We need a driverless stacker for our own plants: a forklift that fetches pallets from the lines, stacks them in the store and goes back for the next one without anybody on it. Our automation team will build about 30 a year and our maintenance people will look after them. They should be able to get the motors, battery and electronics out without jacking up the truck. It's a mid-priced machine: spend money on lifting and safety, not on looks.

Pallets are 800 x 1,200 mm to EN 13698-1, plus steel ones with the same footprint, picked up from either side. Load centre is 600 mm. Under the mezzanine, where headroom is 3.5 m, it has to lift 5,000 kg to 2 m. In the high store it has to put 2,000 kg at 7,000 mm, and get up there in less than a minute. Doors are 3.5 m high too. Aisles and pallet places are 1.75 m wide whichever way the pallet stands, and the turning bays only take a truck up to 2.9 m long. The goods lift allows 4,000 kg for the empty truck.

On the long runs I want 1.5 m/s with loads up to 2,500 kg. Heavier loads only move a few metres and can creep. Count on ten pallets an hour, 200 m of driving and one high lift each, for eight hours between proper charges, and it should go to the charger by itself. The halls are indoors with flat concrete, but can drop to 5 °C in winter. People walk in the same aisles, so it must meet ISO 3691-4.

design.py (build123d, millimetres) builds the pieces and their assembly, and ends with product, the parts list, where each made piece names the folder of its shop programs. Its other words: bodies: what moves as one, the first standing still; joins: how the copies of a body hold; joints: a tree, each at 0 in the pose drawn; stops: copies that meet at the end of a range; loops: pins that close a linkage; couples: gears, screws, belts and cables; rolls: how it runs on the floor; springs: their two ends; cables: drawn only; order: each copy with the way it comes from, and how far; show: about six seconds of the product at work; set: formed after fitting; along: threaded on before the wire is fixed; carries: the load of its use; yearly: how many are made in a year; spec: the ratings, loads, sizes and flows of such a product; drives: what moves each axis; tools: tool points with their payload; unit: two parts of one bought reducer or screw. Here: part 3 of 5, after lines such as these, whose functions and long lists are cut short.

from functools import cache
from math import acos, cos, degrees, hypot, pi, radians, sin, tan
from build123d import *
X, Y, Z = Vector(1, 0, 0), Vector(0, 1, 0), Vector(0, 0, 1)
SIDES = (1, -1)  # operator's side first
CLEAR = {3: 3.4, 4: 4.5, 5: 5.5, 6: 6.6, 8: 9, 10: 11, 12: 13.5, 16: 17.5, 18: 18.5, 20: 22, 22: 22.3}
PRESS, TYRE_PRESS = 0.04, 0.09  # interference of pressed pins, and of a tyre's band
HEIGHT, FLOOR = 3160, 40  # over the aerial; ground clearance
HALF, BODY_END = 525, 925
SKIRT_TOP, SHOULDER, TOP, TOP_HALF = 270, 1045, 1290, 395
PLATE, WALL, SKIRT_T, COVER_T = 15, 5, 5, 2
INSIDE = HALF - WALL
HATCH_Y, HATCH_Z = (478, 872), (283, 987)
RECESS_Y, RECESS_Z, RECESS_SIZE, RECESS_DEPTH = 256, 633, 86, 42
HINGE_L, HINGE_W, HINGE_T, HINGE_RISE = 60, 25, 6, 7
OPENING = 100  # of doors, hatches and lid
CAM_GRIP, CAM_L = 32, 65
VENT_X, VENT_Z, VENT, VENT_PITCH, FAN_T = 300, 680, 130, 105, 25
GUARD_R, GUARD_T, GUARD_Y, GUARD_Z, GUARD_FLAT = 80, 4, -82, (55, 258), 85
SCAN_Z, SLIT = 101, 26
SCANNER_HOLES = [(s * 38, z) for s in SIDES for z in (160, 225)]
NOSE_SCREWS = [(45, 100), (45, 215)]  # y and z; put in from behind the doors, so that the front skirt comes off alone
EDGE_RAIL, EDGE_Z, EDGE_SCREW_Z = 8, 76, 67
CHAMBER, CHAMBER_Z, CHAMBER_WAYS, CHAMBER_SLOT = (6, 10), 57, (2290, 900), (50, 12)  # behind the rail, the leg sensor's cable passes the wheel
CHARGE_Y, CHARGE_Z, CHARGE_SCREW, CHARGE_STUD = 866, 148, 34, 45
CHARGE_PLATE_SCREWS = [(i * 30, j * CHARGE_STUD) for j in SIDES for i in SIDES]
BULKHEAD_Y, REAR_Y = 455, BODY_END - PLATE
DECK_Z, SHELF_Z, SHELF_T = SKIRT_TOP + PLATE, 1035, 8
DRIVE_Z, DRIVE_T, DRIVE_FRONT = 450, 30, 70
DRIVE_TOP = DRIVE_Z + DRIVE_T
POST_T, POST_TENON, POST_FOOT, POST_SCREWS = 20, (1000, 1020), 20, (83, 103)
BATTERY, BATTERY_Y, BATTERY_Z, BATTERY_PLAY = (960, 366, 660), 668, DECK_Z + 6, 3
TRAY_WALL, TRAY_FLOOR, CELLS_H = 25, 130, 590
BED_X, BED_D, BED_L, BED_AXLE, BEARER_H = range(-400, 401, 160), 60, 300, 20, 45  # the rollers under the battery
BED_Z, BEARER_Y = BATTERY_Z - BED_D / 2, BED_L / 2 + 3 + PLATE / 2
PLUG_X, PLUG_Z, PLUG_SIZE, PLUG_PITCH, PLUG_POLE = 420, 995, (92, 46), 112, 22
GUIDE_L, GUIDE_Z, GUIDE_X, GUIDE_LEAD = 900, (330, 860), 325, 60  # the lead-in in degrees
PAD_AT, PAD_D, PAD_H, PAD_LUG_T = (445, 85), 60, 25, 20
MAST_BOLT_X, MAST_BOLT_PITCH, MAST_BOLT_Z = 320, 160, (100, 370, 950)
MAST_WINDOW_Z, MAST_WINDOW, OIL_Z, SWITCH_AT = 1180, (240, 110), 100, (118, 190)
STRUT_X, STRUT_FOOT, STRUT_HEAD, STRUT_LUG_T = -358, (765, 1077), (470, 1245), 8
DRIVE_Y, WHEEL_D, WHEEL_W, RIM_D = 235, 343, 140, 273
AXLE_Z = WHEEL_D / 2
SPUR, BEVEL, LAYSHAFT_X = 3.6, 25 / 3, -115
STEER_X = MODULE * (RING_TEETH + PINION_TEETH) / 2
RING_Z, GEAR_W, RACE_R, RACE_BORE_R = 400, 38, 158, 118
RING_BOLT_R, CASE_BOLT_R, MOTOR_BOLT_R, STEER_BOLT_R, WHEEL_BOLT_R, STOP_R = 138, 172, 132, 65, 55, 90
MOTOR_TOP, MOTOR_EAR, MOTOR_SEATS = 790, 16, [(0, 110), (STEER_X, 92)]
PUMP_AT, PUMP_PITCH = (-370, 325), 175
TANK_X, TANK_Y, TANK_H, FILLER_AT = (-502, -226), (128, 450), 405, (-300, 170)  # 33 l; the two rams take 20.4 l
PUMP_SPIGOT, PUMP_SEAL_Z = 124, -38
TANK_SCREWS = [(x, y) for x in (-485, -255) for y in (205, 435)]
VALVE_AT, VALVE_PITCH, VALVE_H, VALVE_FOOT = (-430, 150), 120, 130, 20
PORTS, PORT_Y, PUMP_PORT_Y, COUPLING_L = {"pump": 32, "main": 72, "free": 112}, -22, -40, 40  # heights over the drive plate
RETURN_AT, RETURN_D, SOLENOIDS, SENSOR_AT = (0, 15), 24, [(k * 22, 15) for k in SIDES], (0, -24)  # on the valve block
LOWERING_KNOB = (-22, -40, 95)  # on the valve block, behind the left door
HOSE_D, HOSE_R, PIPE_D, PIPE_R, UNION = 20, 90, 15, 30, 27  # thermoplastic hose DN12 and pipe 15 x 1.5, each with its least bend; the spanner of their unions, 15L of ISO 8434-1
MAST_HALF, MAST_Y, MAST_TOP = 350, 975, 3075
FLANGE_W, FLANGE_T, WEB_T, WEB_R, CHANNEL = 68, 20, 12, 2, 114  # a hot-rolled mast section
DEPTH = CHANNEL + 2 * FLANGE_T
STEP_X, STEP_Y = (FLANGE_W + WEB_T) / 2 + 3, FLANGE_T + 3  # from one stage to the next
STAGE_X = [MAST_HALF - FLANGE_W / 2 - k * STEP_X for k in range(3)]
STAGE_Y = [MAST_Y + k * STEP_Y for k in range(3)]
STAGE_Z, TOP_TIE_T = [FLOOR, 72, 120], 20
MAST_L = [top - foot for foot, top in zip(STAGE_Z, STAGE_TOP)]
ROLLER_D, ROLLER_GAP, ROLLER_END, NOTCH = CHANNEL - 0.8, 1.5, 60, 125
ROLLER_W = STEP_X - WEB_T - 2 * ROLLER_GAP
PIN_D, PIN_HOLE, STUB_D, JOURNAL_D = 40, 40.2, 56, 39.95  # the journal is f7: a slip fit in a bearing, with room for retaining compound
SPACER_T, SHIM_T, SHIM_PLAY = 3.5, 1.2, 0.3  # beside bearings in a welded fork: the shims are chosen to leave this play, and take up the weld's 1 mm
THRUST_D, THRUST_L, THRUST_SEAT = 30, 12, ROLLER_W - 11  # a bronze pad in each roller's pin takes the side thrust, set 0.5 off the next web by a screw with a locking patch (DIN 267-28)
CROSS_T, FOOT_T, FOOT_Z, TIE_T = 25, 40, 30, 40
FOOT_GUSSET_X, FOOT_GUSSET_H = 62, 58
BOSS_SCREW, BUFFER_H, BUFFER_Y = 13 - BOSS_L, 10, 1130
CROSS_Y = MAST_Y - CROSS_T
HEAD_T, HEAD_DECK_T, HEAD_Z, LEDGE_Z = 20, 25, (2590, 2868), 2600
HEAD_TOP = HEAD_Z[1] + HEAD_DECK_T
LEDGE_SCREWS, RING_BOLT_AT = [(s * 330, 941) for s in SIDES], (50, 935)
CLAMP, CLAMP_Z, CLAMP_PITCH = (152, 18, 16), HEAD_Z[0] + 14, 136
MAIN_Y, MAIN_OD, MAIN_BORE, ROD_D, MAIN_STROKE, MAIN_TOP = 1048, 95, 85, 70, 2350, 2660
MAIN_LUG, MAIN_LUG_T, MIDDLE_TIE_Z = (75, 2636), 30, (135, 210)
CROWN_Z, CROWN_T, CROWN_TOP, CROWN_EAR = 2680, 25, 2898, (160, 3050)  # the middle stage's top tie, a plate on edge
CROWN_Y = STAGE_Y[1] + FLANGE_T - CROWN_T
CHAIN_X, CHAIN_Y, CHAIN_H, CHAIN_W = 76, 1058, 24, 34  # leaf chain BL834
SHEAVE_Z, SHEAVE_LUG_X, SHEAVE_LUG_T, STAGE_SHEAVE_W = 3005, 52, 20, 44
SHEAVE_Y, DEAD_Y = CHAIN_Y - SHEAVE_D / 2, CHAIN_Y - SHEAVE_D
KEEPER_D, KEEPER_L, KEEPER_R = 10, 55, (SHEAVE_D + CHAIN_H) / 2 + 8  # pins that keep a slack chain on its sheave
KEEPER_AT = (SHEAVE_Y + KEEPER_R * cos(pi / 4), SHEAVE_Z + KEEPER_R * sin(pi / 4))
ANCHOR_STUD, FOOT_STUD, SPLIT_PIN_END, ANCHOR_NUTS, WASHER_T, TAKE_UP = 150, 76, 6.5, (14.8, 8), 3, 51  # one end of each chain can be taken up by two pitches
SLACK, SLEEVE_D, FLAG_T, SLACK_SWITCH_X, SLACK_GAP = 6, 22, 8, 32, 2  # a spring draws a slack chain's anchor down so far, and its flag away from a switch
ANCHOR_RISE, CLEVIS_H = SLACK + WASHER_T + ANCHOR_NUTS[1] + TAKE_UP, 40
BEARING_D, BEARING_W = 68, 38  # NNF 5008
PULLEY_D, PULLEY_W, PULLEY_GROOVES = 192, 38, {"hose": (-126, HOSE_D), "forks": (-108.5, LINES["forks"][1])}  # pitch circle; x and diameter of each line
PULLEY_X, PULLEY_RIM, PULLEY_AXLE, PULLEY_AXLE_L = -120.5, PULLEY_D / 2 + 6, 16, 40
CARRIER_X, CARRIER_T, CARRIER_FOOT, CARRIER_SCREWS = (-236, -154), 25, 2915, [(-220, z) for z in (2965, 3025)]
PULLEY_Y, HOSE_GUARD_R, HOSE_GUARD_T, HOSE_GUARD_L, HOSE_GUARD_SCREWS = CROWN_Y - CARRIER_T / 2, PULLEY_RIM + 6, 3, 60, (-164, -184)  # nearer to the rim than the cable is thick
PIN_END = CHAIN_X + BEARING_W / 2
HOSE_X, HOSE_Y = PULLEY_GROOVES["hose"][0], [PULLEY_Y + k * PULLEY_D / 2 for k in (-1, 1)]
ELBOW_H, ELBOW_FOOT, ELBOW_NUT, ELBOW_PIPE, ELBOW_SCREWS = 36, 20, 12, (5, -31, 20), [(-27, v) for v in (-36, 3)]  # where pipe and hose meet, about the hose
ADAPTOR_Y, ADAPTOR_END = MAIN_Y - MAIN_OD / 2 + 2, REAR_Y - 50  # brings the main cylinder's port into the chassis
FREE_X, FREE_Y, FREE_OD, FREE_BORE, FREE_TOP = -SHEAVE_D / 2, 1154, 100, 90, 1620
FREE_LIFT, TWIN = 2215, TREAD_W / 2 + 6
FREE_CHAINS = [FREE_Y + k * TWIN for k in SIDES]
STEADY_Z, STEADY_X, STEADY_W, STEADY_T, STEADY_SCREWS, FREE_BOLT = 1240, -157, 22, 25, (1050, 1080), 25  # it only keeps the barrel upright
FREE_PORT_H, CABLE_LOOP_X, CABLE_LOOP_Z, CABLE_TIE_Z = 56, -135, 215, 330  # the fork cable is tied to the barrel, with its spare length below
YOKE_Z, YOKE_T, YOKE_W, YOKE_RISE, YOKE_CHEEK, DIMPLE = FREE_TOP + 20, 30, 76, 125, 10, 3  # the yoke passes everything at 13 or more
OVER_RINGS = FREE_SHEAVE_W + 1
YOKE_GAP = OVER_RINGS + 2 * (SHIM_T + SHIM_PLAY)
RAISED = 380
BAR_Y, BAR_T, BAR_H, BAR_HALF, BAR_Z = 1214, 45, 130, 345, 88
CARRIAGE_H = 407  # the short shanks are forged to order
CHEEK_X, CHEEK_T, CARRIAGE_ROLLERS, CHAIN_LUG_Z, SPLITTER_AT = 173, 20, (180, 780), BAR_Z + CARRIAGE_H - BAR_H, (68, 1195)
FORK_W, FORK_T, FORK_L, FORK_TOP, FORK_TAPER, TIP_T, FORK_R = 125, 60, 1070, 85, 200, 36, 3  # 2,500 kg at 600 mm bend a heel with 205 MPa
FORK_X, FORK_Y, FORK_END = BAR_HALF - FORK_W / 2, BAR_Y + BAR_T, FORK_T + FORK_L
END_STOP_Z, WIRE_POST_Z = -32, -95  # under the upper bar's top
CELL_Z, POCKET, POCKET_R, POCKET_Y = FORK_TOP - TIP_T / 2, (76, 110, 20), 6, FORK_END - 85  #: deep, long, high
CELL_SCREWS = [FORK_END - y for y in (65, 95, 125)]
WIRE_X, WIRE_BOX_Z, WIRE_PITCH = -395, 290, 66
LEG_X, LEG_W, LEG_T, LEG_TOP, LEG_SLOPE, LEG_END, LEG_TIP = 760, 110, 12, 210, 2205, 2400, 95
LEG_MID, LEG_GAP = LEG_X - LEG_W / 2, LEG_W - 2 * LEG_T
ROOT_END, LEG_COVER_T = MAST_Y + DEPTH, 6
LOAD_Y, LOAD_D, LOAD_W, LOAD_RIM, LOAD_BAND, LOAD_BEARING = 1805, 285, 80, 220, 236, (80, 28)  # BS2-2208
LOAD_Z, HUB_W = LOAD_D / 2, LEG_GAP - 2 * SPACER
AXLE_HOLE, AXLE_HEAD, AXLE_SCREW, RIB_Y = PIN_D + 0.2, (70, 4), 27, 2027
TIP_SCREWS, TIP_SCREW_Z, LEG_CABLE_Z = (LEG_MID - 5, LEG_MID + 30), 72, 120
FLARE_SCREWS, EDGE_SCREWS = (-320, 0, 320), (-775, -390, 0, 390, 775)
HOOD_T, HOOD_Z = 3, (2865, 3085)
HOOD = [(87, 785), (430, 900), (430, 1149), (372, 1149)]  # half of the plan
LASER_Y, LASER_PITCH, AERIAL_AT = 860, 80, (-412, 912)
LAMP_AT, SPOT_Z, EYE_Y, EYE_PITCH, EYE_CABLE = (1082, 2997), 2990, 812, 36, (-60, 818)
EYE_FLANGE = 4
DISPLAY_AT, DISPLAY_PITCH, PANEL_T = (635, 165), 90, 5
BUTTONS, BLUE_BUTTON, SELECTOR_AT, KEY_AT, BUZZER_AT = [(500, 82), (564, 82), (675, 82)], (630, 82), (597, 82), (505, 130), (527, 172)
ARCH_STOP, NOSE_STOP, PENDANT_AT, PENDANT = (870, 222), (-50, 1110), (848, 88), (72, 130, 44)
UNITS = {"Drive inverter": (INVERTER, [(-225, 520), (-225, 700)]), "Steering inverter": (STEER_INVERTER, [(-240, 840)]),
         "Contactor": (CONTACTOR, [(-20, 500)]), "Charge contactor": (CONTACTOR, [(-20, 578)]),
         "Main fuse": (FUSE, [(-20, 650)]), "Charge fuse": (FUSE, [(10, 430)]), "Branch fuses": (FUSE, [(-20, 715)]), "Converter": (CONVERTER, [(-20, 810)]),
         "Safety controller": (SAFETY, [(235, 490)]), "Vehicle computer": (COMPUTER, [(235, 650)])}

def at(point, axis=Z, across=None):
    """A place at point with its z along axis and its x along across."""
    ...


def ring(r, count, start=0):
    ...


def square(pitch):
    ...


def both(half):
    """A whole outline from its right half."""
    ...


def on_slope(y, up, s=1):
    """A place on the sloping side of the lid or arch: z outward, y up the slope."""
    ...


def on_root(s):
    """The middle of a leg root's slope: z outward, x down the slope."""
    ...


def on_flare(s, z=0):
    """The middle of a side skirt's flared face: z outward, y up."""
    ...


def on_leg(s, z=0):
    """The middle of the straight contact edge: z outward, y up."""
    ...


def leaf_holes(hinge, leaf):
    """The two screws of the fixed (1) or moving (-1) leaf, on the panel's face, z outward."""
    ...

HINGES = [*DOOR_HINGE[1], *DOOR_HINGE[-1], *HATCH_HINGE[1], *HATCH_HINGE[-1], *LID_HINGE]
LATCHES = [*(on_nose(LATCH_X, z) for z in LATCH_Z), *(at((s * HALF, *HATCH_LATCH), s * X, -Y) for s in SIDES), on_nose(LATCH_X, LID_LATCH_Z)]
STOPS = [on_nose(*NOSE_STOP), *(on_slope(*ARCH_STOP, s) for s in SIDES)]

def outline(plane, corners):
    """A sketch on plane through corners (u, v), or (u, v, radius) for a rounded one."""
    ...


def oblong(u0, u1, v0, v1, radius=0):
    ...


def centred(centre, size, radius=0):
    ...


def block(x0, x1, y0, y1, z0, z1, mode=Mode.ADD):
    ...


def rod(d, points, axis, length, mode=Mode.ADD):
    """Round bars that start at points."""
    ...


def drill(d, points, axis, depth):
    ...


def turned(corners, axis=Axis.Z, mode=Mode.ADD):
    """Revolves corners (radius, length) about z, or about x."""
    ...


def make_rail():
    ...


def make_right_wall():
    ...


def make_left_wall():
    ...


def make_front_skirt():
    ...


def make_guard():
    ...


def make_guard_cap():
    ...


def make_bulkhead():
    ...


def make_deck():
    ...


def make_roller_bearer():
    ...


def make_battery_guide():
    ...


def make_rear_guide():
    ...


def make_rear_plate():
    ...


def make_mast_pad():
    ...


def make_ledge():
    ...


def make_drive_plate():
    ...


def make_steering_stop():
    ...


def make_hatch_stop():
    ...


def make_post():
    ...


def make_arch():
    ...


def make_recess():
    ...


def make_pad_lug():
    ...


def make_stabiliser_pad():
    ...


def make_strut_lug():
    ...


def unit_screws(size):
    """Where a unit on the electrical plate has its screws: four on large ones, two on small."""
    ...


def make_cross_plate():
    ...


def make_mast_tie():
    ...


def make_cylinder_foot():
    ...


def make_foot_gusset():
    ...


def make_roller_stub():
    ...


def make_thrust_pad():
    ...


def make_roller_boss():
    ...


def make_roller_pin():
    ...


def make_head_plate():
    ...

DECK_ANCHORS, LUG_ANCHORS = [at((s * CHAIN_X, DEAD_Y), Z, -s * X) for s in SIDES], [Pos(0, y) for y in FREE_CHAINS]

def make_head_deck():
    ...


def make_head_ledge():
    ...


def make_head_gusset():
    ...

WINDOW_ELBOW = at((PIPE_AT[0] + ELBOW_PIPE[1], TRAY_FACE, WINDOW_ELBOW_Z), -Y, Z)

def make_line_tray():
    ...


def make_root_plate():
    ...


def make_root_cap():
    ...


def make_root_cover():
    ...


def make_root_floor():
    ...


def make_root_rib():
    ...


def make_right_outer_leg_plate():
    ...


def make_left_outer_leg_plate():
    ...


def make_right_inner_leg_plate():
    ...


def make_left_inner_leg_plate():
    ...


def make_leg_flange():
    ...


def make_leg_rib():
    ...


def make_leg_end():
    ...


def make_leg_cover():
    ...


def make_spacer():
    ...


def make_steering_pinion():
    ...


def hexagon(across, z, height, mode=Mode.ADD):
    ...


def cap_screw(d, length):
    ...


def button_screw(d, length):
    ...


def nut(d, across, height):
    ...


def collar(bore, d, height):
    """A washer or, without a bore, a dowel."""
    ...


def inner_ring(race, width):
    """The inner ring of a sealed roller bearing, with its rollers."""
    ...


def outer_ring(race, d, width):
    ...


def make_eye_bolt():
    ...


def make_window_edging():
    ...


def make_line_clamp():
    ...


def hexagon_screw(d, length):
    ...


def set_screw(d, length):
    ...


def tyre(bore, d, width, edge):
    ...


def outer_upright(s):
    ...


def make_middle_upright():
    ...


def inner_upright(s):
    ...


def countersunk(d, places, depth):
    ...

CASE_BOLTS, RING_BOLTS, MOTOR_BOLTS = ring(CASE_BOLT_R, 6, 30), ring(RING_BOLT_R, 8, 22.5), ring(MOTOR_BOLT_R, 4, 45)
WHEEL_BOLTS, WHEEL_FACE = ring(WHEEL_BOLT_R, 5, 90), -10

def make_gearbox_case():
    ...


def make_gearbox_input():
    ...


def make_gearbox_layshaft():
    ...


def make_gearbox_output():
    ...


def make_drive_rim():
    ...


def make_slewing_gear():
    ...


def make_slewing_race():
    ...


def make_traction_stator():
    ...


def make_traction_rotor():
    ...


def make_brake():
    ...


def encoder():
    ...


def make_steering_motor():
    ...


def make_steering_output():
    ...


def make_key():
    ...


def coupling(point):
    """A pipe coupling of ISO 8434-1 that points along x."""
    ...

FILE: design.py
def make_pump_unit():
    with BuildPart() as motor:
        extrude(outline(Plane.XY, oblong(-100, 100, -100, 100, 15)), 18, dir=Z)
        turned([(0, 18), (92, 18), (92, 60), (100, 60), (100, 330), (85, 365), (0, 365)])
        block(-50, 50, -35, 35, 365, 395)  # terminal box
        block(50, 100, PUMP_PORT_Y - 22, PUMP_PORT_Y + 22, 0, PORTS["pump"] + 22)
        coupling((100, PUMP_PORT_Y, PORTS["pump"]))
        turned([(0, 0), (PUMP_SPIGOT / 2, 0), (PUMP_SPIGOT / 2, -45), (48, -45), (48, -170), (17, -170), (17, -385), (48, -385), (48, -420), (0, -420)])  # gear pump and suction strainer
        turned(oblong(PUMP_SPIGOT / 2 - 2.7, PUMP_SPIGOT / 2, PUMP_SEAL_Z - 2.35, PUMP_SEAL_Z + 2.35), mode=Mode.SUBTRACT)
        drill(CLEAR[10], square(PUMP_PITCH), Z, 18)
    return motor.part


@cache
def o_ring(bore, cord):
    with BuildPart() as seal:
        Torus((bore + cord) / 2, cord / 2)
    return seal.part

def make_oil_tank():
    with BuildPart() as tank:
        extrude(outline(Plane.XY, oblong(*TANK_X, *TANK_Y, 12)), TANK_H, dir=-Z)
        extrude(outline(Plane.XY.offset(-16), oblong(TANK_X[0] + 3, TANK_X[1] - 3, TANK_Y[0] + 3, TANK_Y[1] - 3, 9)), TANK_H - 19, dir=-Z, mode=Mode.SUBTRACT)
        rod(44, [FILLER_AT], Z, 70)  # filler with its breather
        drill(36, [(*FILLER_AT, -16)], Z, 80)
        drill(PUMP_SPIGOT + 0.2, [PUMP_AT], -Z, 16)
        drill(RETURN_D + 0.2, [Vector(VALVE_AT) + RETURN_AT], -Z, 16)
        drill(8, TANK_SCREWS, -Z, 14)
    return tank.part


def make_valve_block():
    with BuildPart() as valves:
        block(-50, 50, -40, 35, 0, VALVE_H)
        block(-VALVE_PITCH / 2 - 10, VALVE_PITCH / 2 + 10, -8, 20, 0, VALVE_FOOT)
        rod(36, [(*p, VALVE_H) for p in SOLENOIDS], Z, 55)  # seat valve and lowering valve
        for z in PORTS.values():
            coupling((50, PORT_Y, z))
        rod(12, [LOWERING_KNOB], -Y, 10)  # lets the load down by hand, without power
        rod(22, [Vector(LOWERING_KNOB) - Y * 10], -Y, 10)
        for d, top, length in ((RETURN_D, 0, -PUMP_SEAL_Z - 1.7), (RETURN_D - 4, 0, 330), (RETURN_D, PUMP_SEAL_Z - 1.7, 6)):  # the return, sealed in the tank's lid, ends under the oil
            rod(d, [(*RETURN_AT, top)], -Z, length)
        drill(RETURN_D - 8, [RETURN_AT], -Z, 330)
        drill(14, [(*SENSOR_AT, VALVE_H)], -Z, 14)
        drill(CLEAR[8], [(k * VALVE_PITCH / 2, 0) for k in SIDES], Z, VALVE_FOOT)
    return valves.part


def make_pressure_sensor():
    with BuildPart() as sensor:  # in a port M14 x 1.5 of ISO 6149, on the rams' side of the seat valve
        rod(14, [(0, 0)], -Z, 11)
        hexagon(22, 0, 10)
        turned([(0, 10), (10, 10), (10, 55), (6, 55), (6, 68), (0, 68)])
    return sensor.part


def make_hose_elbow():
    with BuildPart() as elbow:  # about the hose
        block(-15, 15, ELBOW_PIPE[1] - 16, 14, 0, ELBOW_H)
        block(-38, -15, ELBOW_PIPE[1] - 16, 14, 0, ELBOW_FOOT)
        coupling(ELBOW_PIPE)
        hexagon(UNION, ELBOW_H, ELBOW_NUT)
        drill(CLEAR[6], ELBOW_SCREWS, Z, ELBOW_FOOT)
    return elbow.part


def make_port_adaptor():
    end = ADAPTOR_Y - ADAPTOR_END
    with BuildPart() as adaptor:  # its hexagon and its union nut both stand inside the chassis
        turned([(0, -14), (10.5, -14), (10.5, 0), (13, 0), (13, end - COUPLING_L), (11, end - COUPLING_L), (11, end), (0, end)])
        hexagon(UNION, end - COUPLING_L, 14)
        hexagon(UNION, end - 20, 20)
        drill(12, [(0, 0, -14)], Z, end + 14)
    return adaptor.part


def barrel(outside, bore, height, base, piston, stroke):
    top = base + piston + stroke
    turned([(0, 0), (outside / 2, 0), (outside / 2, height), (ROD_D / 2 + 0.05, height), (ROD_D / 2 + 0.05, top), (bore / 2, top), (bore / 2, base), (0, base)])


def ram(bore, base, piston, top):
    with BuildPart() as body:
        turned([(0, base), (bore / 2 - 0.05, base), (bore / 2 - 0.05, base + piston), (ROD_D / 2, base + piston), (ROD_D / 2, top), (0, top)])
        drill(16, [(0, 0, top)], -Z, 35)
    return body.part


MAIN_Z = FOOT_Z + FOOT_T


def make_main_barrel():
    front, x, z = MAST_Y - MAIN_Y, MAIN_LUG[0], MAIN_LUG[1] - MAIN_Z
    with BuildPart() as body:
        barrel(MAIN_OD, MAIN_BORE, MAIN_TOP - MAIN_Z, 50, 80, MAIN_STROKE)
        rod(24.5, [(0, 0)], -Z, 22)
        extrude(outline(Plane.XY.offset(z), both([(x - 15, front + CLAMP[1]), (x - 15, front), (x + 15, front), (x + 15, front + MAIN_LUG_T)])), 17, both=True)  # bridges the lines
        drill(CLEAR[12], [(s * x, front, z) for s in SIDES], Y, MAIN_LUG_T)
        port = Vector(0, ADAPTOR_Y - MAIN_Y, OIL_Z - MAIN_Z)  # G1/2, with its burst valve
        drill(30, [port], -Y, 5)
        drill(21, [port], Y, 18)
        drill(12, [port], Y, MAIN_OD / 2)
        drill(14, [(0, 0, port.Z - 8)], Z, 30)
    return body.part


def make_main_ram():
    return ram(MAIN_BORE, 50, 80, CROWN_Z - MAIN_Z)


def make_free_barrel():
    left, right, front = STEADY_X - FREE_X - STEADY_W / 2, STEADY_X - FREE_X + STEADY_W / 2, STEADY_SCREWS[0] - FREE_Y - 14
    (x, y), wall, tie = (HOSE_X - FREE_X, HOSE_Y[1] - FREE_Y), ring((FREE_OD + FREE_BORE) / 4, 16), Plane.XY.offset(CABLE_TIE_Z - STAGE_Z[2])
    (cable_x, d), lug = PULLEY_GROOVES["forks"], STEADY_Z - STAGE_Z[2]
    with BuildPart() as body:
        barrel(FREE_OD, FREE_BORE, FREE_TOP - STAGE_Z[2], 36, 50, FREE_LIFT / 2)
        extrude(outline(Plane.XY.offset(lug), [(left, front), (right, front), (right, -61), (-14, -61), *wall[12:8:-1], (-58, -45), (left, -45)]), 30, dir=Z)  # to the steady, between hose and chains
        drill(CLEAR[10], [(STEADY_X - FREE_X, v - FREE_Y, lug) for v in STEADY_SCREWS], Z, 30)
        extrude(outline(Plane.XY.offset(6), [(x - 16, y - 16), (x + 16, y - 16), wall[11], wall[10], (x - 16, y + 16)]), FREE_PORT_H - 6, dir=Z)  # port with its burst valve
        drill(12, [(x, y, 18)], Z, FREE_PORT_H)
        drill(11, [(x, y, 25)], Vector(-x, -y, 0), hypot(x, y))
        drill(14, [(0, 0, 18)], Z, 20)
        extrude(outline(tie, [(cable_x - FREE_X - 4, y + d / 2), (cable_x - FREE_X + 10, y + d / 2), wall[11], wall[10]]), 6, dir=Z)  # the fork cable's two strands are tied to these
        extrude(outline(tie, oblong(CABLE_LOOP_X - FREE_X + d / 2, wall[8][0], -6, 6)), 6, dir=Z)
        drill(12, [(k * FREE_BOLT, 0) for k in SIDES], Z, 24)
    return body.part


def make_free_ram():
    return ram(FREE_BORE, 36, 50, YOKE_Z - STAGE_Z[2])


@cache
def chain_anchor(stud):
    pin = CLEVIS_H - CHAIN_H / 2
    with BuildPart() as anchor:
        block(-CHAIN_W / 2, CHAIN_W / 2, -CHAIN_H / 2, CHAIN_H / 2, 0, pin)
        rod(CHAIN_H, [(-CHAIN_W / 2, 0, pin)], X, CHAIN_W)
        for x in (-8.5, 8.5):
            block(x - 3.5, x + 3.5, -CHAIN_H, CHAIN_H, 14, CLEVIS_H + 1, Mode.SUBTRACT)
        rod(9.5, [(-CHAIN_W / 2, 0, pin)], X, CHAIN_W)
        rod(16, [(0, 0)], -Z, stud)
        drill(4, [(-10, 0, SPLIT_PIN_END - stud)], X, 20)
    return anchor.part


# ================================================================ bought: battery and electrics
def make_battery_tray():
    w, d, h = BATTERY
    with BuildPart() as tray:  # as heavy with its cells as a lead battery, for it is the truck's counterweight
        block(-w / 2, w / 2, -d / 2, d / 2, 0, h)
        chamfer(tray.edges().filter_by(Axis.Y).group_by(Axis.Z)[0], 8)
        block(TRAY_WALL - w / 2, w / 2 - TRAY_WALL, TRAY_WALL - d / 2, d / 2 - TRAY_WALL, TRAY_FLOOR, h, Mode.SUBTRACT)
        drill(30, [(-w / 2, k * 100, h - 32) for k in SIDES], X, w)  # eyes, to pull and lift it by
    return tray.part


def make_battery_cells():
    with BuildPart() as cells:  # fifteen sealed cells with their management, in one closed case
        with Locations((0, 0, TRAY_FLOOR)):
            Box(BATTERY[0] - 2 * TRAY_WALL, BATTERY[1] - 2 * TRAY_WALL, CELLS_H - TRAY_FLOOR, align=(Align.CENTER, Align.CENTER, Align.MIN))
    return cells.part


def make_bed_axle():
    with BuildPart() as axle:
        r, end = BED_AXLE / 2, BEARER_Y + PLATE / 2
        half = [(0, end), (r, end), (r, BED_L / 2 - 5), (r + 8, BED_L / 2 - 5), (r + 8, BED_L / 2 - 17), (r, BED_L / 2 - 17)]  # with its bearings
        turned([*half, *((x, -z) for x, z in reversed(half))])
    return axle.part


def make_bed_roller():
    with BuildPart() as roller:
        r, end = BED_AXLE / 2 + 0.05, BED_L / 2
        half = [(BED_D / 2, end), (r, end), (r, end - 4.95), (r + 8, end - 4.95), (r + 8, end - 20), (BED_D / 2 - 3, end - 20)]
        turned([*half, *((x, -z) for x, z in reversed(half))])
    return roller.part


def make_battery_plug():
    with BuildPart() as plug:  # socket and plug
        extrude(outline(Plane.XY.offset(-PLATE - 40), centred((0, 0), PLUG_SIZE, 4)), PLATE + 70, dir=Z)
        extrude(outline(Plane.XY, centred((0, 0), (PLUG_PITCH + 16, PLUG_SIZE[1] + 8), 4)), 6, dir=Z)
        drill(CLEAR[6], [(k * PLUG_PITCH / 2, 0) for k in SIDES], Z, 6)
    return plug.part


def make_splitter():
    with BuildPart() as body:
        extrude(outline(Plane.XY, centred((0, 0), (34, 26), 4)), 20, dir=Z)
        drill(CLEAR[5], [(0, 0)], Z, 20)
    return body.part


@cache
def unit(size):
    """A cased unit with screw flanges at its ends and a row of terminals toward -y."""
    w, d, h = size
    with BuildPart() as case:
        block(-w / 2, w / 2, -d / 2, d / 2, 0, 6)
        extrude(outline(Plane.XY.offset(6), oblong(15 - w / 2, w / 2 - 15, -d / 2, d / 2, 5)), h - 18, dir=Z)
        block(22 - w / 2, w / 2 - 22, 5 - d / 2, 29 - d / 2, h - 12, h)
        drill(CLEAR[5], unit_screws(size), Z, 6)
    return case.part


def stem(length=14):
    """The M22 stem of a panel part, behind the panel."""
    rod(22, [(0, 0)], -Z, length)


@cache
def push_button():
    with BuildPart() as button:
        turned([(0, 0), (14.5, 0), (14.5, 8), (11.5, 8), (11.5, 12, 2), (0, 12)])
        stem()
        block(-7.5, 7.5, -7.5, 7.5, -42, -14)
    return button.part


def make_key_switch():
    with BuildPart() as switch:
        add(push_button())
        extrude(outline(Plane.XZ, [(-4, 12), (4, 12), (4, 22), (12, 24, 4), (12, 44, 6), (-12, 44, 6), (-12, 24, 4), (-4, 22)]), 2, both=True)
    return switch.part


def make_selector():
    with BuildPart() as switch:
        add(push_button())
        extrude(outline(Plane.XY.offset(10), oblong(-3.5, 3.5, -11, 11, 3)), 13, dir=Z)
    return switch.part


def make_buzzer():
    with BuildPart() as buzzer:
        turned([(0, 0), (21, 0), (21, 14, 8), (0, 14)])
        stem(30)
    return buzzer.part


def make_stop_body():
    with BuildPart() as body:
        turned([(0, 0), (24, 0), (24, 3), (16, 5), (15, 14), (0, 14)])
        stem()
        block(-7.5, 7.5, -7.5, 7.5, -47, -14)
    return body.part


def make_stop_head():
    with BuildPart() as head:
        turned([(0, 14), (10, 14), (10, 21), (17, 23), (17, 36, 7), (0, 39)])
    return head.part


def make_display():
    with BuildPart() as display:
        extrude(outline(Plane.XY, oblong(-54, 54, -42, 42, 6)), 10, dir=Z)
        block(-33, 33, -22, 30, 8, 10, Mode.SUBTRACT)
        rod(16, [(0, 0)], -Z, 20)
        drill(4, [(k * DISPLAY_PITCH / 2, 0) for k in SIDES], Z, 8)
    return display.part


def make_screen():
    with BuildPart() as glass:
        block(-33, 33, -22, 30, 8, 9.5)
    return glass.part


def make_pendant():
    w, h, d = PENDANT
    with BuildPart() as pendant:
        extrude(outline(Plane.XY, oblong(-w / 2, w / 2, -h / 2, h / 2, 6)), d, dir=Z)
        fillet(pendant.edges().group_by(Axis.Z)[0], 3)
        block(-8, 8, -h, h, 0, 4, Mode.SUBTRACT)
    return pendant.part


def make_pendant_keys():
    w, h, d = PENDANT
    with BuildPart() as keys:
        extrude(outline(Plane.XY.offset(d), oblong(2 - w / 2, w / 2 - 2, 2 - h / 2, h / 2 - 2, 5)), 1.5, dir=Z)
        with Locations((0, 0, d + 5)), GridLocations(34, 24, 2, 5):
            Cylinder(7, 7)
        rod(22, [(17, 24, d + 8.5)], Z, 12)  # mushroom head
    return keys.part


def make_isolator():
    with BuildPart() as switch:
        block(-35, 35, -30, 30, -62, 0)
        rod(22, [(0, 0)], Z, 14)
        block(-4, 4, -4, 4, 14, 34)
    return switch.part


def make_isolator_knob():
    with BuildPart() as knob:
        rod(34, [(0, 0, 14)], Z, 8)
        extrude(outline(Plane.XY.offset(22), oblong(-9, 9, -34, 34, 7)), 22, dir=Z)
        extrude(outline(Plane.XY.offset(14), centred((0, 0), (8 - PRESS, 8 - PRESS))), 20, dir=Z, mode=Mode.SUBTRACT)
    return knob.part


def make_scanner_body():
    with BuildPart() as body:
        extrude(outline(Plane.XY.offset(SCAN_Z + 34), [(-48, 0), (-48, -82, 10), (48, -82, 10), (48, 0)]), 102, dir=Z)
        block(-20, 20, -92, -82, SCAN_Z + 36, SCAN_Z + 68)  # display
        drill(5, [(x, 0, z) for x, z in SCANNER_HOLES], -Y, 10)
    return body.part


def make_scanner_head():
    with BuildPart() as head:
        turned([(0, -30), (44, -30), (44, -22), (36, 30), (40, 34), (0, 34)])
    return head.part


def make_navigation_laser():
    with BuildPart() as laser:
        extrude(outline(Plane.XY, oblong(-50, 50, -50, 50, 8)), 80, dir=-Z)
        turned([(0, 0), (32, 0), (30, 64, 9), (0, 64)])
        drill(5, square(LASER_PITCH), -Z, 10)
    return laser.part


def make_aerial():
    with BuildPart() as aerial:
        turned([(0, -16), (6, -16), (6, 0), (9, 0), (7, 22), (3.5, 30), (2.5, HEIGHT - HOOD_Z[1]), (0, HEIGHT - HOOD_Z[1])])
    return aerial.part


def make_amber_lamp():
    with BuildPart() as lamp:
        turned([(0, 0), (28, 0), (25, 44, 20), (0, 44)])
        stem()
    return lamp.part


SPOT = Plane(at((0, 0, 56), (0, -sin(radians(20)), cos(radians(20))), X))  # the lamp leans down in its yoke


def make_spot_lamp():
    with BuildPart() as lamp:
        extrude(outline(SPOT.offset(-30), oblong(-41, 41, -41, 41, 22)), 70, dir=SPOT.z_dir)
        extrude(outline(SPOT.offset(37), oblong(-29, 29, -29, 29, 12)), 3, dir=SPOT.z_dir, mode=Mode.SUBTRACT)
        block(-44, 44, -12, 12, 0, 3)
        for s in SIDES:
            block(s * 40, s * 44, -12, 12, 0, 62)
        rod(8, [(0, 0)], -Z, 14)
    return lamp.part


def make_spot_lens():
    with BuildPart() as lens:
        extrude(outline(SPOT.offset(37), oblong(-29, 29, -29, 29, 12)), 2, dir=SPOT.z_dir)
    return lens.part


def make_obstacle_scanner():
    with BuildPart() as body:
        extrude(outline(Plane.YZ, [(-12, 0), (14, 0), (14, -148, 6), (-44, -148, 6), (-44, -80), (-12, -18)]), 26, both=True)
        for s in SIDES:  # its flange, with room for the nuts
            block(s * 10, s * 26, -44, 14, -26, -EYE_FLANGE, Mode.SUBTRACT)
        drill(CLEAR[5], [(s * EYE_PITCH / 2, 0) for s in SIDES], -Z, EYE_FLANGE)
    return body.part


def make_obstacle_head():
    with BuildPart() as head:
        turned([(0, 0), (26, 0), (24, 34, 8), (0, 34)])
    return head.part


def make_charge_block():
    with BuildPart() as body:
        extrude(outline(Plane.XY, oblong(-54, 54, -68, 68, 4)), 18, dir=Z)
        drill(CLEAR[6], [(k * CHARGE_SCREW, 0) for k in SIDES], Z, 18)
        drill(11, [(k * CHARGE_SCREW, 0, 11) for k in SIDES], Z, 7)
        drill(12, [(0, k * CHARGE_STUD) for k in SIDES], Z, 18)
        drill(4, [(*p, 18) for p in CHARGE_PLATE_SCREWS], -Z, 12)
    return body.part


def make_charge_plate():
    with BuildPart() as plate:
        block(-46, 46, -17, 17, 18, 21)
        rod(12, [(0, 0, 18)], -Z, 42)
        countersunk(4, [(u, 0, 21) for u, v in CHARGE_PLATE_SCREWS[:2]], 3)
    return plate.part


def make_leg_sensor():
    half = (TIP_SCREWS[1] - TIP_SCREWS[0]) / 2
    with BuildPart() as body:
        extrude(outline(Plane.XY, oblong(-28, 36, -24, 18, 4)), 18, dir=Z)  # neck
        extrude(outline(Plane.XY.offset(18), oblong(-32, 60, -34, 34, 8)), 44, dir=Z)
        block(-25, 53, -27, 27, 58, 62, Mode.SUBTRACT)
        drill(CLEAR[6], [(k * half, 0) for k in SIDES], Z, 62)
        drill(11, [(k * half, 0, 40) for k in SIDES], Z, 22)
    return body.part


CELL_HOLES = [(0, y - POCKET_Y, POCKET[2] / 2) for y in CELL_SCREWS]


def make_photocell():
    with BuildPart() as cell:  # about its screws' plane; turned over, it serves the other fork
        block(3 - FORK_W / 2, POCKET[0] - FORK_W / 2 - 1, POCKET_R - POCKET[1] / 2, POCKET[1] / 2 - POCKET_R, -POCKET[2] / 2, POCKET[2] / 2)
        drill(5, CELL_HOLES, -Z, POCKET[2])
    return cell.part


@cache
def inductive_switch():
    with BuildPart() as switch:
        rod(18, [(0, 0)], -Z, 50)
        rod(12, [(0, 0, -50)], -Z, 14)  # M12 plug
    return switch.part


def make_height_encoder():
    with BuildPart() as body:
        block(-42, 42, 0, 6, -20, 20)
        extrude(outline(Plane.YZ, oblong(6, 130, -40, 40, 16)), 25, both=True)
        rod(12, [(0, BAR_Y + BAR_T / 2 - ROOT_END, 40)], Z, 10)
        drill(CLEAR[5], [(k * WIRE_PITCH / 2, 0, 0) for k in SIDES], Y, 6)
    return body.part


@cache
def edge_rail(length, screws):
    with BuildPart() as rail:
        block(-length / 2, length / 2, FLOOR, EDGE_Z, 0, EDGE_RAIL)
        block(-length, length, CHAMBER_Z - CHAMBER[1] / 2, CHAMBER_Z + CHAMBER[1] / 2, 0, CHAMBER[0], Mode.SUBTRACT)
        drill(CLEAR[4], [(u, EDGE_SCREW_Z) for u in screws], Z, EDGE_RAIL)
    return rail.part


@cache
def edge_rubber(length):
    with BuildPart() as rubber:
        extrude(outline(Plane.YZ, [(FLOOR, EDGE_RAIL), (58, EDGE_RAIL), (58, 14, 4), (38, 32, 3), (30, 28, 3), (FLOOR - 2, 12)]), length / 2, both=True)
    return rubber.part


def make_vent_grille():
    with BuildPart() as grille:
        extrude(outline(Plane.XY, oblong(-VENT / 2, VENT / 2, -VENT / 2, VENT / 2, 4)), 10, dir=Z)
        with Locations((0, 0, 5)), GridLocations(0, 10, 1, 9):
            Box(92, 5, 40, rotation=(-35, 0, 0), mode=Mode.SUBTRACT)  # louvres, which fall outward
        drill(4, square(VENT_PITCH), Z, 9)
    return grille.part


def make_fan():
    with BuildPart() as fan:
        extrude(outline(Plane.XY, oblong(-60, 60, -60, 60, 6)), FAN_T, dir=Z)
        drill(112, [(0, 0)], Z, FAN_T)
        rod(44, [(0, 0, 2)], Z, FAN_T - 2)
        with Locations((0, 0, FAN_T - 2)), PolarLocations(39, 4):
            Box(38, 6, 4)
        with Locations((0, 0, 11)), PolarLocations(36, 5):
            Box(32, 30, 2, rotation=(28, 0, 0))
        drill(CLEAR[4], square(VENT_PITCH), Z, FAN_T)
    return fan.part


# ================================================================ bought: hinges, latches, gas spring
def leaf(side):
    block(side * 6.5, side * HINGE_W, 0, HINGE_T, -HINGE_L / 2, HINGE_L / 2)
    countersunk(5, [p * Pos(0, 0, HINGE_T) for p in leaf_holes(Pos(), side)], HINGE_T)


def make_fixed_leaf():
    with BuildPart() as body:
        leaf(1)
        for z in (-HINGE_L / 2, HINGE_L / 4):
            rod(12, [(0, HINGE_RISE, z)], Z, HINGE_L / 4)
            block(0, 7, 1.5, HINGE_T, z, z + HINGE_L / 4)
        rod(6, [(0, HINGE_RISE, -HINGE_L / 2)], Z, HINGE_L)
    return body.part


def make_moving_leaf():
    half, drop = HINGE_L / 4 - 0.1, HINGE_T - HINGE_RISE
    with BuildPart() as body:
        leaf(-1)
        rod(12, [(0, HINGE_RISE, -half)], Z, 2 * half)
        block(-7, 0, 1.5, HINGE_T, -half, half)
        extrude(outline(Pos(0, HINGE_RISE) * Rot(0, 0, OPENING), oblong(0, 10, drop, 4)), half, both=True)  # stop
        drill(6.1, [(0, HINGE_RISE, -half)], Z, 2 * half)
    return body.part


def make_latch_barrel():
    with BuildPart() as body:
        turned([(7.05, 0.9), (9.1, 0.9), (9.1, 4), (14, 4, 2), (14, 0), (11, 0), (11, 0.1 - CAM_GRIP), (7.05, 0.1 - CAM_GRIP)])
        extrude(outline(Plane.XY.offset(-CAM_GRIP), [(-2, -2), (15, -2), (15, 15), (-2, 15)]), 5, dir=Z, mode=Mode.SUBTRACT)  # a quarter turn
    return body.part


def make_latch_plug():
    with BuildPart() as plug:
        turned([(0, 4), (9, 4), (9, 1), (7, 1), (7, -CAM_GRIP), (0, -CAM_GRIP)])
        block(-4, 4, -4, 4, -CAM_GRIP - 4, -CAM_GRIP)
        block(-6, 6, -1.2, 1.2, 1.5, 4, Mode.SUBTRACT)
    return plug.part


def make_latch_cam():
    with BuildPart() as cam:
        extrude(outline(Plane.XY.offset(-CAM_GRIP), oblong(-11, CAM_L, -9, 9, 5)), 4, dir=-Z)
        block(7.5, 11, -2, 2, -CAM_GRIP, 4 - CAM_GRIP)
        block(-4, 4, -4, 4, -CAM_GRIP - 4, -CAM_GRIP, Mode.SUBTRACT)
    return cam.part


STRUT_L, STRUT_RISE, STRUT_STROKE = hypot(STRUT_HEAD[0] - STRUT_FOOT[0], STRUT_HEAD[1] - STRUT_FOOT[1]), 12, 245


def make_strut_pin():
    with BuildPart() as pin:
        turned([(0, -STRUT_LUG_T), (4, -STRUT_LUG_T), (4, 0), (7, 0), (7, STRUT_RISE - 5), (4, STRUT_RISE - 5), (4, STRUT_RISE + 5), (7, STRUT_RISE + 5), (7, STRUT_RISE + 8), (0, STRUT_RISE + 8)])
    return pin.part


def strut_eye():
    rod(18, [(0, 0, -4.9)], Z, 9.8)
    drill(8.1, [(0, 0, -5)], Z, 10)


def make_strut_rod():
    with BuildPart() as body:
        turned([(0, 7), (4, 7), (4, STRUT_L - 40), (7.45, STRUT_L - 40), (7.45, STRUT_L - 30), (0, STRUT_L - 30)], Axis.X)
        strut_eye()
    return body.part


def make_strut_tube():
    end = 40 + STRUT_STROKE
    with BuildPart() as body:
        turned([(0, 7), (4, 7), (4, 16), (9, 16), (9, end + 25), (4.05, end + 25), (4.05, end), (7.5, end), (7.5, 25), (0, 25)], Axis.X)
        strut_eye()
    return body.part


# ================================================================ where the copies stand
TURN = {1: Pos(), -1: Rot(0, 0, 180)}  # a piece of the right side, turned for the left
FLIP = {1: Pos(), -1: Rot(0, 180, 0)}
STEERING, FORKS = Pos(0, DRIVE_Y), Pos(0, 0, RAISED)
PINION = Pos(STEER_X, DRIVE_Y, RING_Z)


def behind(place, depth):
    """The place of a nut on the back of a sheet."""
    return place * Pos(0, 0, -depth) * Rot(180, 0, 0)


def upright_at(stage, s):
    return Pos(s * STAGE_X[stage], STAGE_Y[stage] + DEPTH / 2, STAGE_Z[stage] + MAST_L[stage] / 2)


def roller_at(stage, s, top):
    """A stage's top roller looks inward and its bottom roller outward."""
    way = -1 if top else 1
    return upright_at(stage, s) * at((s * way * (WEB_T / 2 + ROLLER_GAP), -way * STEP_Y, -way * (MAST_L[stage] / 2 - ROLLER_END)), s * way * X, Z)


ROLLERS = [*(roller_at(stage, s, top) for stage, top in ((1, False), (1, True), (2, False)) for s in SIDES),
           *(at((s * (STAGE_X[2] - WEB_T / 2 - ROLLER_GAP - ROLLER_W), STAGE_Y[2] + DEPTH / 2, z + RAISED), s * X) for s in SIDES for z in CARRIAGE_ROLLERS),
           *(roller_at(0, s, True) for s in SIDES)]
LOAD_WHEELS = [at((s * LEG_MID, LOAD_Y, LOAD_Z), s * X, Z) for s in SIDES]
LOAD_BEARINGS = [p * Pos(0, 0, z) for p in LOAD_WHEELS for z in (-HUB_W / 2, HUB_W / 2 - LOAD_BEARING[1])]
AXLES = [p * Pos(0, 0, LEG_W / 2) for p in LOAD_WHEELS]
CROWN_PIN = at((0, SHEAVE_Y, SHEAVE_Z), -X)
PULLEY, HOSE_GUARD = at((PULLEY_X, PULLEY_Y, SHEAVE_Z), X), Pos(0, PULLEY_Y, SHEAVE_Z + HOSE_GUARD_R)
CARRIER_FIXINGS = [at((x, CROWN_Y - CARRIER_T, z), -Y) for x, z in CARRIER_SCREWS]
SHEAVES = [at((s * CHAIN_X, SHEAVE_Y, SHEAVE_Z), s * X) for s in SIDES]
YOKE = Pos(FREE_X, FREE_Y, YOKE_Z + RAISED / 2)
YOKE_PIN = YOKE * at((0, 0, YOKE_RISE), Y, X)
KEEPERS = [*(at((s * (SHEAVE_LUG_X - SHEAVE_LUG_T + 5), *KEEPER_AT), s * X) for s in SIDES), *(YOKE * at((0, k * (YOKE_GAP / 2 + YOKE_CHEEK), YOKE_RISE + KEEPER_R), -k * Y) for k in SIDES)]
UPPER_BAR = FORKS * Pos(0, BAR_Y, BAR_Z + CARRIAGE_H)
WIRE_POST = UPPER_BAR * at((-BAR_HALF, BAR_T / 2, WIRE_POST_Z), -X)
END_WASHERS = [PINION * Rot(180, 0, 0), behind(CROWN_PIN, PIN_END), *(UPPER_BAR * at((s * BAR_HALF, BAR_T - 18, END_STOP_Z), s * X) for s in SIDES)]
SHEAVE_BEARINGS = [*(p * Pos(0, 0, -BEARING_W / 2) for p in SHEAVES), *(YOKE_PIN * Pos(0, 0, z) for z in (-OVER_RINGS / 2, OVER_RINGS / 2 - BEARING_W))]
SPACERS = [*(end for p in LOAD_WHEELS for end in (behind(p, HUB_W / 2), p * Pos(0, 0, HUB_W / 2))), *(behind(p, BEARING_W / 2) for p in SHEAVES)]
SHIMS = [*(p * Pos(0, 0, SPACER_T) for p in SPACERS), behind(YOKE_PIN, OVER_RINGS / 2), YOKE_PIN * Pos(0, 0, OVER_RINGS / 2)]
SPRUNG = [*((Pos(0, 0, HEAD_Z[1]) * p, HEAD_DECK_T) for p in DECK_ANCHORS), *((FORKS * Pos(0, 0, CHAIN_LUG_Z) * p, TIE_T) for p in LUG_ANCHORS)]  # each on its plate's underside, with the thickness
FOOT_ANCHORS = [*(Pos(s * CHAIN_X, CHAIN_Y, STAGE_Z[2]) for s in SIDES), *(at((2 * FREE_X, y, STAGE_Z[2]), Z, Y) for y in FREE_CHAINS)]
CLEVISES = [p * Pos(0, 0, t + ANCHOR_RISE) * Rot(0, 0, turn) for (p, t), turn in zip(SPRUNG, (0, 0, 90, 90))]
LOAD_NUTS = [*(behind(p, FLAG_T) for p, t in SPRUNG), *(behind(p, TIE_T + WASHER_T) for p in FOOT_ANCHORS)]
SPLIT_PINS = [p * at((8, 0, SPLIT_PIN_END - stud), X, Y) for places, stud in ((CLEVISES, ANCHOR_STUD), (FOOT_ANCHORS, FOOT_STUD)) for p in places]
SLACK_SWITCHES = [p * at((SLACK_SWITCH_X, 0, SLACK_GAP), -Z) for p, t in SPRUNG]
FORK_AT = {s: FORKS * Pos(s * FORK_X, FORK_Y) for s in SIDES}
VALVES, ELBOWS = Pos(*VALVE_AT, DRIVE_TOP), [Pos(HOSE_X, HOSE_Y[0], HEAD_TOP), WINDOW_ELBOW]
SWITCH = at((SWITCH_AT[0], MAST_Y, SWITCH_AT[1]), Y)  # it sees the middle tie while the mast is closed
BED = [at((x, BATTERY_Y, BED_Z), Y) for x in BED_X]
LEG_SENSORS = [at((s * sum(TIP_SCREWS) / 2, LEG_END, TIP_SCREW_Z), Y, s * X) for s in SIDES]
CHARGER = at((LEG_X, CHARGE_Y, CHARGE_Z), X, Y)
ISOLATOR = at((INSIDE - RECESS_DEPTH, RECESS_Y, RECESS_Z), X, Y)
PANEL_FACE = on_slope(0, 0) * Pos(0, 0, -COVER_T)
PANEL_PARTS = [PANEL_FACE * Pos(*p) for p in (*BUTTONS, BLUE_BUTTON, KEY_AT, BUZZER_AT)]
SELECTOR = PANEL_FACE * Pos(*SELECTOR_AT)
HOLDER = on_slope(*PENDANT_AT)
LAMPS = [at((s * HOOD[1][0], *LAMP_AT), s * X) for s in SIDES]
SPOT_AT = at((0, HOOD[0][1], SPOT_Z), -Y, X)
STRUT_WAY = (Vector(0, *STRUT_HEAD) - Vector(0, *STRUT_FOOT)).normalized()
STRUT_PINS = [at((STRUT_X, *STRUT_FOOT), -X, STRUT_WAY), at((STRUT_X, *STRUT_HEAD), -X, -STRUT_WAY)]
PLUG = at((PLUG_X, BULKHEAD_Y, PLUG_Z), -Y, X)
SPLITTER = FORKS * Pos(*SPLITTER_AT, CHAIN_LUG_Z + TIE_T)
SHELF_TOP = SHELF_Z + SHELF_T


def units(name):
    size, places = UNITS[name]
    return [Pos(*p, SHELF_TOP) * unit(size) for p in places]

PANEL_NUTS = [*(behind(p, COVER_T) for p in (*LATCHES, STOPS[0])), *(behind(p, WALL) for p in STOPS[1:]), *(behind(p, PANEL_T) for p in PANEL_PARTS), *(behind(p, HOOD_T) for p in LAMPS), ISOLATOR * Pos(0, 0, COVER_T),
              behind(SELECTOR, PANEL_T)]
FRAME_SCREWS = [p * Pos(0, 0, HINGE_T) for hinge in HINGES for p in leaf_holes(hinge, 1)]
LEAF_SCREWS = [p * Pos(0, 0, HINGE_T) for hinge in HINGES for p in leaf_holes(hinge, -1)]
EDGE_FIXINGS = [*(on_flare(s) * Pos(u, EDGE_SCREW_Z, EDGE_RAIL) for s in SIDES for u in FLARE_SCREWS), *(on_leg(s) * Pos(u, EDGE_SCREW_Z, EDGE_RAIL) for s in SIDES for u in EDGE_SCREWS)]

if __name__ == "__main__":
    thrust_pad, mast_pad, leg_flange, stub, latch = make_thrust_pad(), make_mast_pad(), make_leg_flange(), make_roller_stub(), make_latch_barrel()
    fixed_leaf, moving_leaf, mast_bolt, spacer = make_fixed_leaf(), make_moving_leaf(), hexagon_screw(20, 60), make_spacer()
    assembly = Compound(children=[
        Pos(0, BULKHEAD_Y) * make_bulkhead(),  # Bulkhead-1
        *[Pos(s * (INSIDE - PLATE / 2), 0) * make_rail() for s in SIDES],  # Rail
        Pos(0, 0, SKIRT_TOP) * make_deck(),  # Battery deck-1
        Pos(0, REAR_Y) * make_rear_plate(),  # Rear plate-1
        Pos(0, 0, DRIVE_Z) * make_drive_plate(),  # Drive plate-1
        Pos() * make_post(),  # Door post-1
        *[Pos(0, y, DRIVE_TOP + POST_FOOT) * cap_screw(8, 40) for y in POST_SCREWS],  # Post screw
        *[Pos(0, BATTERY_Y + k * BEARER_Y) * make_roller_bearer() for k in SIDES],  # Roller bearer
        *[Pos(0, BULKHEAD_Y + PLATE, z) * make_battery_guide() for z in GUIDE_Z],  # Battery guide
        *[Pos(s * GUIDE_X, 0, z) * make_rear_guide() for z in GUIDE_Z for s in SIDES],  # Rear guide
        Pos(0, REAR_Y - 10, SHELF_Z) * make_ledge(),  # Ledge-1
        Pos(STRUT_X, 0) * make_strut_lug(),  # Strut lug-1
        *[Pos(s * MAST_BOLT_X, BODY_END, z) * mast_pad for z in MAST_BOLT_Z for s in SIDES],  # Mast pad
        *[Pos(s * PAD_AT[0], PAD_AT[1], FLOOR + PAD_LUG_T / 2) * FLIP[s] * make_pad_lug() for s in SIDES],  # Pad lug
        Pos(HALF - WALL / 2, 0) * make_right_wall(),  # Right wall-1
        Pos(WALL / 2 - HALF, 0) * make_left_wall(),  # Left wall-1
        *[Pos(s * (HALF - COVER_T - 0.5), sum(HATCH_Y) / 2, HATCH_Z[1]) * TURN[s] * make_hatch_stop() for s in SIDES],  # Hatch stop
        Pos(0, REAR_Y, MAST_WINDOW_Z) * make_window_edging(),  # Window edging-1
        ISOLATOR * make_recess(),  # Recess-1
        Pos() * make_front_skirt(),  # Front skirt-1
        *[at((s * (INSIDE - PLATE), *p), -s * X) * cap_screw(8, 20) for s in SIDES for p in NOSE_SCREWS],  # Nose screw
        Pos() * make_guard(),  # Scanner guard-1
        Pos(0, 0, GUARD_Z[1]) * make_guard_cap(),  # Guard cap-1
        Pos() * make_arch(),  # Arch-1
        *[at((s * PAD_AT[0], PAD_AT[1], FLOOR), -Z) * make_stabiliser_pad() for s in SIDES],  # Stabiliser pad
        *[at((s * PAD_AT[0], PAD_AT[1], FLOOR - 10), -Z) * collar(10.5, 20, 2) for s in SIDES],  # Pad washer
        *[at((s * PAD_AT[0], PAD_AT[1], FLOOR - 12), -Z) * cap_screw(10, 25) for s in SIDES],  # Pad screw

        STEERING * make_traction_stator(),  # Traction stator-1
        STEERING * make_traction_rotor(),  # Traction rotor-1
        STEERING * Pos(0, 0, MOTOR_TOP) * make_brake(),  # Brake-1
        STEERING * Pos(0, 0, MOTOR_TOP + 62) * encoder(),  # Traction encoder-1
        *[STEERING * Pos(*p, DRIVE_TOP + MOTOR_EAR) * cap_screw(12, 40) for p in MOTOR_BOLTS],  # Motor bolt
        STEERING * Pos(STOP_R, 0, DRIVE_Z) * make_steering_stop(),  # Steering stop-1
        STEERING * make_gearbox_case(),  # Gearbox case-1
        STEERING * make_gearbox_input(),  # Gearbox input-1
        STEERING * Pos(LAYSHAFT_X, 0) * make_gearbox_layshaft(),  # Gearbox layshaft-1
        STEERING * Pos(0, 0, AXLE_Z) * make_gearbox_output(),  # Gearbox output-1
        STEERING * Pos(0, 0, AXLE_Z) * make_drive_rim(),  # Drive rim-1
        STEERING * at((0, 0, AXLE_Z), X) * tyre(RIM_D, WHEEL_D, WHEEL_W, 5),  # Drive tyre-1
        *[STEERING * at((WHEEL_FACE + 16, y, AXLE_Z + z), X) * cap_screw(12, 35) for y, z in WHEEL_BOLTS],  # Wheel bolt
        STEERING * Pos(0, 0, RING_Z) * make_slewing_gear(),  # Slewing gear-1
        STEERING * Pos(0, 0, RING_Z) * make_slewing_race(),  # Slewing race-1
        *[STEERING * Pos(*p, RING_Z + GEAR_W) * cap_screw(10, 55) for p in CASE_BOLTS],  # Case bolt
        *[STEERING * Pos(*p, DRIVE_TOP) * cap_screw(12, 55) for p in RING_BOLTS],  # Race bolt
        Pos(STEER_X, DRIVE_Y, DRIVE_TOP) * make_steering_motor(),  # Steering motor-1
        Pos(STEER_X, DRIVE_Y, DRIVE_TOP + 300) * encoder(),  # Steering encoder-1
        PINION * make_steering_output(),  # Steering output-1
        PINION * make_key(),  # Key-1
        PINION * make_steering_pinion(),  # Steering pinion-1
        *[p * collar(10.5, 50, 3) for p in END_WASHERS],  # End washer
        *[p * Pos(0, 0, 3) * cap_screw(10, 25) for p in END_WASHERS],  # End screw
        *[Pos(STEER_X + x, DRIVE_Y + y, DRIVE_TOP + 14) * cap_screw(10, 40) for x, y in ring(STEER_BOLT_R, 4, 45)],  # Steering bolt

        Pos(0, 0, DRIVE_Z) * make_oil_tank(),  # Oil tank-1
        *[Pos(*p, DRIVE_TOP) * cap_screw(8, 40) for p in TANK_SCREWS],  # Tank screw
        Pos(*PUMP_AT, DRIVE_TOP) * make_pump_unit(),  # Pump unit-1
        Pos(*PUMP_AT, DRIVE_TOP + PUMP_SEAL_Z) * o_ring(118, 3.5),  # Pump seal-1
        *[Pos(PUMP_AT[0] + x, PUMP_AT[1] + y, DRIVE_TOP + 18) * cap_screw(10, 40) for x, y in square(PUMP_PITCH)],  # Pump bolt
        VALVES * make_valve_block(),  # Valve block-1
        VALVES * Pos(*SENSOR_AT, VALVE_H) * make_pressure_sensor(),  # Pressure sensor-1
        VALVES * Pos(*RETURN_AT, PUMP_SEAL_Z) * o_ring(RETURN_D - 4, 2.5),  # Return seal-1
        *[VALVES * Pos(k * VALVE_PITCH / 2, 0, VALVE_FOOT) * cap_screw(8, 40) for k in SIDES],  # Valve screw

        Pos(0, CROSS_Y) * make_cross_plate(),  # Cross plate-1
        Pos(0, CROSS_Y, MAST_BOLT_Z[2]) * make_mast_tie(),  # Mast tie-1
        Pos(0, 0, FOOT_Z) * make_cylinder_foot(),  # Cylinder foot-1
        *[Pos(s * FOOT_GUSSET_X, 0, MAIN_Z) * make_foot_gusset() for s in SIDES],  # Foot gusset
        SWITCH * Pos(0, 0, 5) * inductive_switch(),  # Mast switch-1
        *[p * inductive_switch() for p in SLACK_SWITCHES],  # Slack switch
        *[p * nut(18, 24, 4) for p in (SWITCH, behind(SWITCH, CROSS_T), *(p * Pos(SLACK_SWITCH_X, 0, t) for p, t in SPRUNG))],  # Switch nut
        upright_at(0, 1) * outer_upright(1),  # Right outer upright-1
        upright_at(0, -1) * outer_upright(-1),  # Left outer upright-1
        *[upright_at(1, s) * Rot(90 - 90 * s, 0, 0) * make_middle_upright() for s in SIDES],  # Middle upright
        upright_at(2, 1) * inner_upright(1),  # Right inner upright-1
        upright_at(2, -1) * inner_upright(-1),  # Left inner upright-1
        *[p * stub for p in ROLLERS[:10]],  # Roller stub
        *[p * make_roller_boss() for p in ROLLERS[10:]],  # Roller boss
        *[p * make_roller_pin() for p in ROLLERS[10:]],  # Roller pin
        *[p * Pos(0, 0, -ROLLER_GAP) * collar(PIN_D + 0.2, 50, ROLLER_GAP) for p in ROLLERS[10:]],  # Roller shim
        *[p * at((STUB_D / 2, 0, BOSS_SCREW), X) * set_screw(5, 8) for p in ROLLERS[10:]],  # Pin screw
        *[p * inner_ring(30, ROLLER_W) for p in ROLLERS],  # Roller inner ring
        *[p * outer_ring(30, ROLLER_D, ROLLER_W) for p in ROLLERS],  # Roller outer ring
        *[p * Pos(0, 0, THRUST_SEAT) * thrust_pad for p in ROLLERS],  # Thrust pad
        *[behind(p, 20 - THRUST_SEAT) * set_screw(12, 20) for p in ROLLERS],  # Thrust screw
        Pos(0, MAST_Y - HEAD_T) * make_head_plate(),  # Head plate-1
        Pos(0, MAST_Y, CLAMP_Z) * make_line_clamp(),  # Line clamp-1
        *[at((s * CLAMP_PITCH / 2, MAST_Y + CLAMP[1], CLAMP_Z), Y) * cap_screw(6, 35) for s in SIDES],  # Clamp screw
        Pos(0, 0, HEAD_Z[1]) * make_head_deck(),  # Head deck-1
        Pos() * make_line_tray(),  # Line tray-1
        *[p * make_hose_elbow() for p in ELBOWS],  # Hose elbow
        *[ELBOWS[0] * Pos(*p, ELBOW_FOOT) * cap_screw(6, 35) for p in ELBOW_SCREWS],  # Elbow screw
        *[ELBOWS[1] * Pos(*p, ELBOW_FOOT) * cap_screw(6, 25) for p in ELBOW_SCREWS],  # Tray screw
        Pos(0, 0, LEDGE_Z) * make_head_ledge(),  # Head ledge-1
        *[Pos(*p, LEDGE_Z + LEG_T) * button_screw(6, 10) for p in LEDGE_SCREWS],  # Ledge screw
        at((*RING_BOLT_AT, LEDGE_Z), -Z, X) * make_eye_bolt(),  # Eye bolt-1
        Pos() * make_head_gusset(),  # Head gusset-1
        *[Pos(0, ROOT_END - PLATE / 2) * TURN[s] * make_root_plate() for s in SIDES],  # Root plate
        *[Pos(0, MAST_Y + DEPTH / 2) * TURN[s] * make_root_cap() for s in SIDES],  # Root cap
        *[Pos(s * (LEG_X - LEG_T + MAST_HALF) / 2, MAST_Y, FLOOR) * make_root_floor() for s in SIDES],  # Root floor
        *[Pos(s * (LEG_X - LEG_W + LEG_T / 2), 0) * make_root_rib() for s in SIDES],  # Root rib
        Pos(LEG_X - LEG_T / 2, 0) * make_right_outer_leg_plate(),  # Right outer leg plate-1
        Pos(LEG_T / 2 - LEG_X, 0) * make_left_outer_leg_plate(),  # Left outer leg plate-1
        Pos(LEG_X - LEG_W + LEG_T / 2, 0) * make_right_inner_leg_plate(),  # Right inner leg plate-1
        Pos(LEG_W - LEG_T / 2 - LEG_X, 0) * make_left_inner_leg_plate(),  # Left inner leg plate-1
        *[Pos(s * LEG_MID, ROOT_END, z) * leg_flange for z in (FLOOR, LEG_TOP - LEG_T) for s in SIDES],  # Leg flange
        *[Pos(s * LEG_MID, RIB_Y) * make_leg_rib() for s in SIDES],  # Leg rib
        *[Pos(s * LEG_MID, LEG_END - LEG_T / 2) * TURN[s] * make_leg_end() for s in SIDES],  # Leg end
        *[Pos(s * LEG_MID, 0) * make_leg_cover() for s in SIDES],  # Leg cover
        *[Pos(s * LEG_MID, RIB_Y, LEG_TOP) * button_screw(6, 16) for s in SIDES],  # Leg cover screw
        *[on_root(s) * make_root_cover() for s in SIDES],  # Root cover
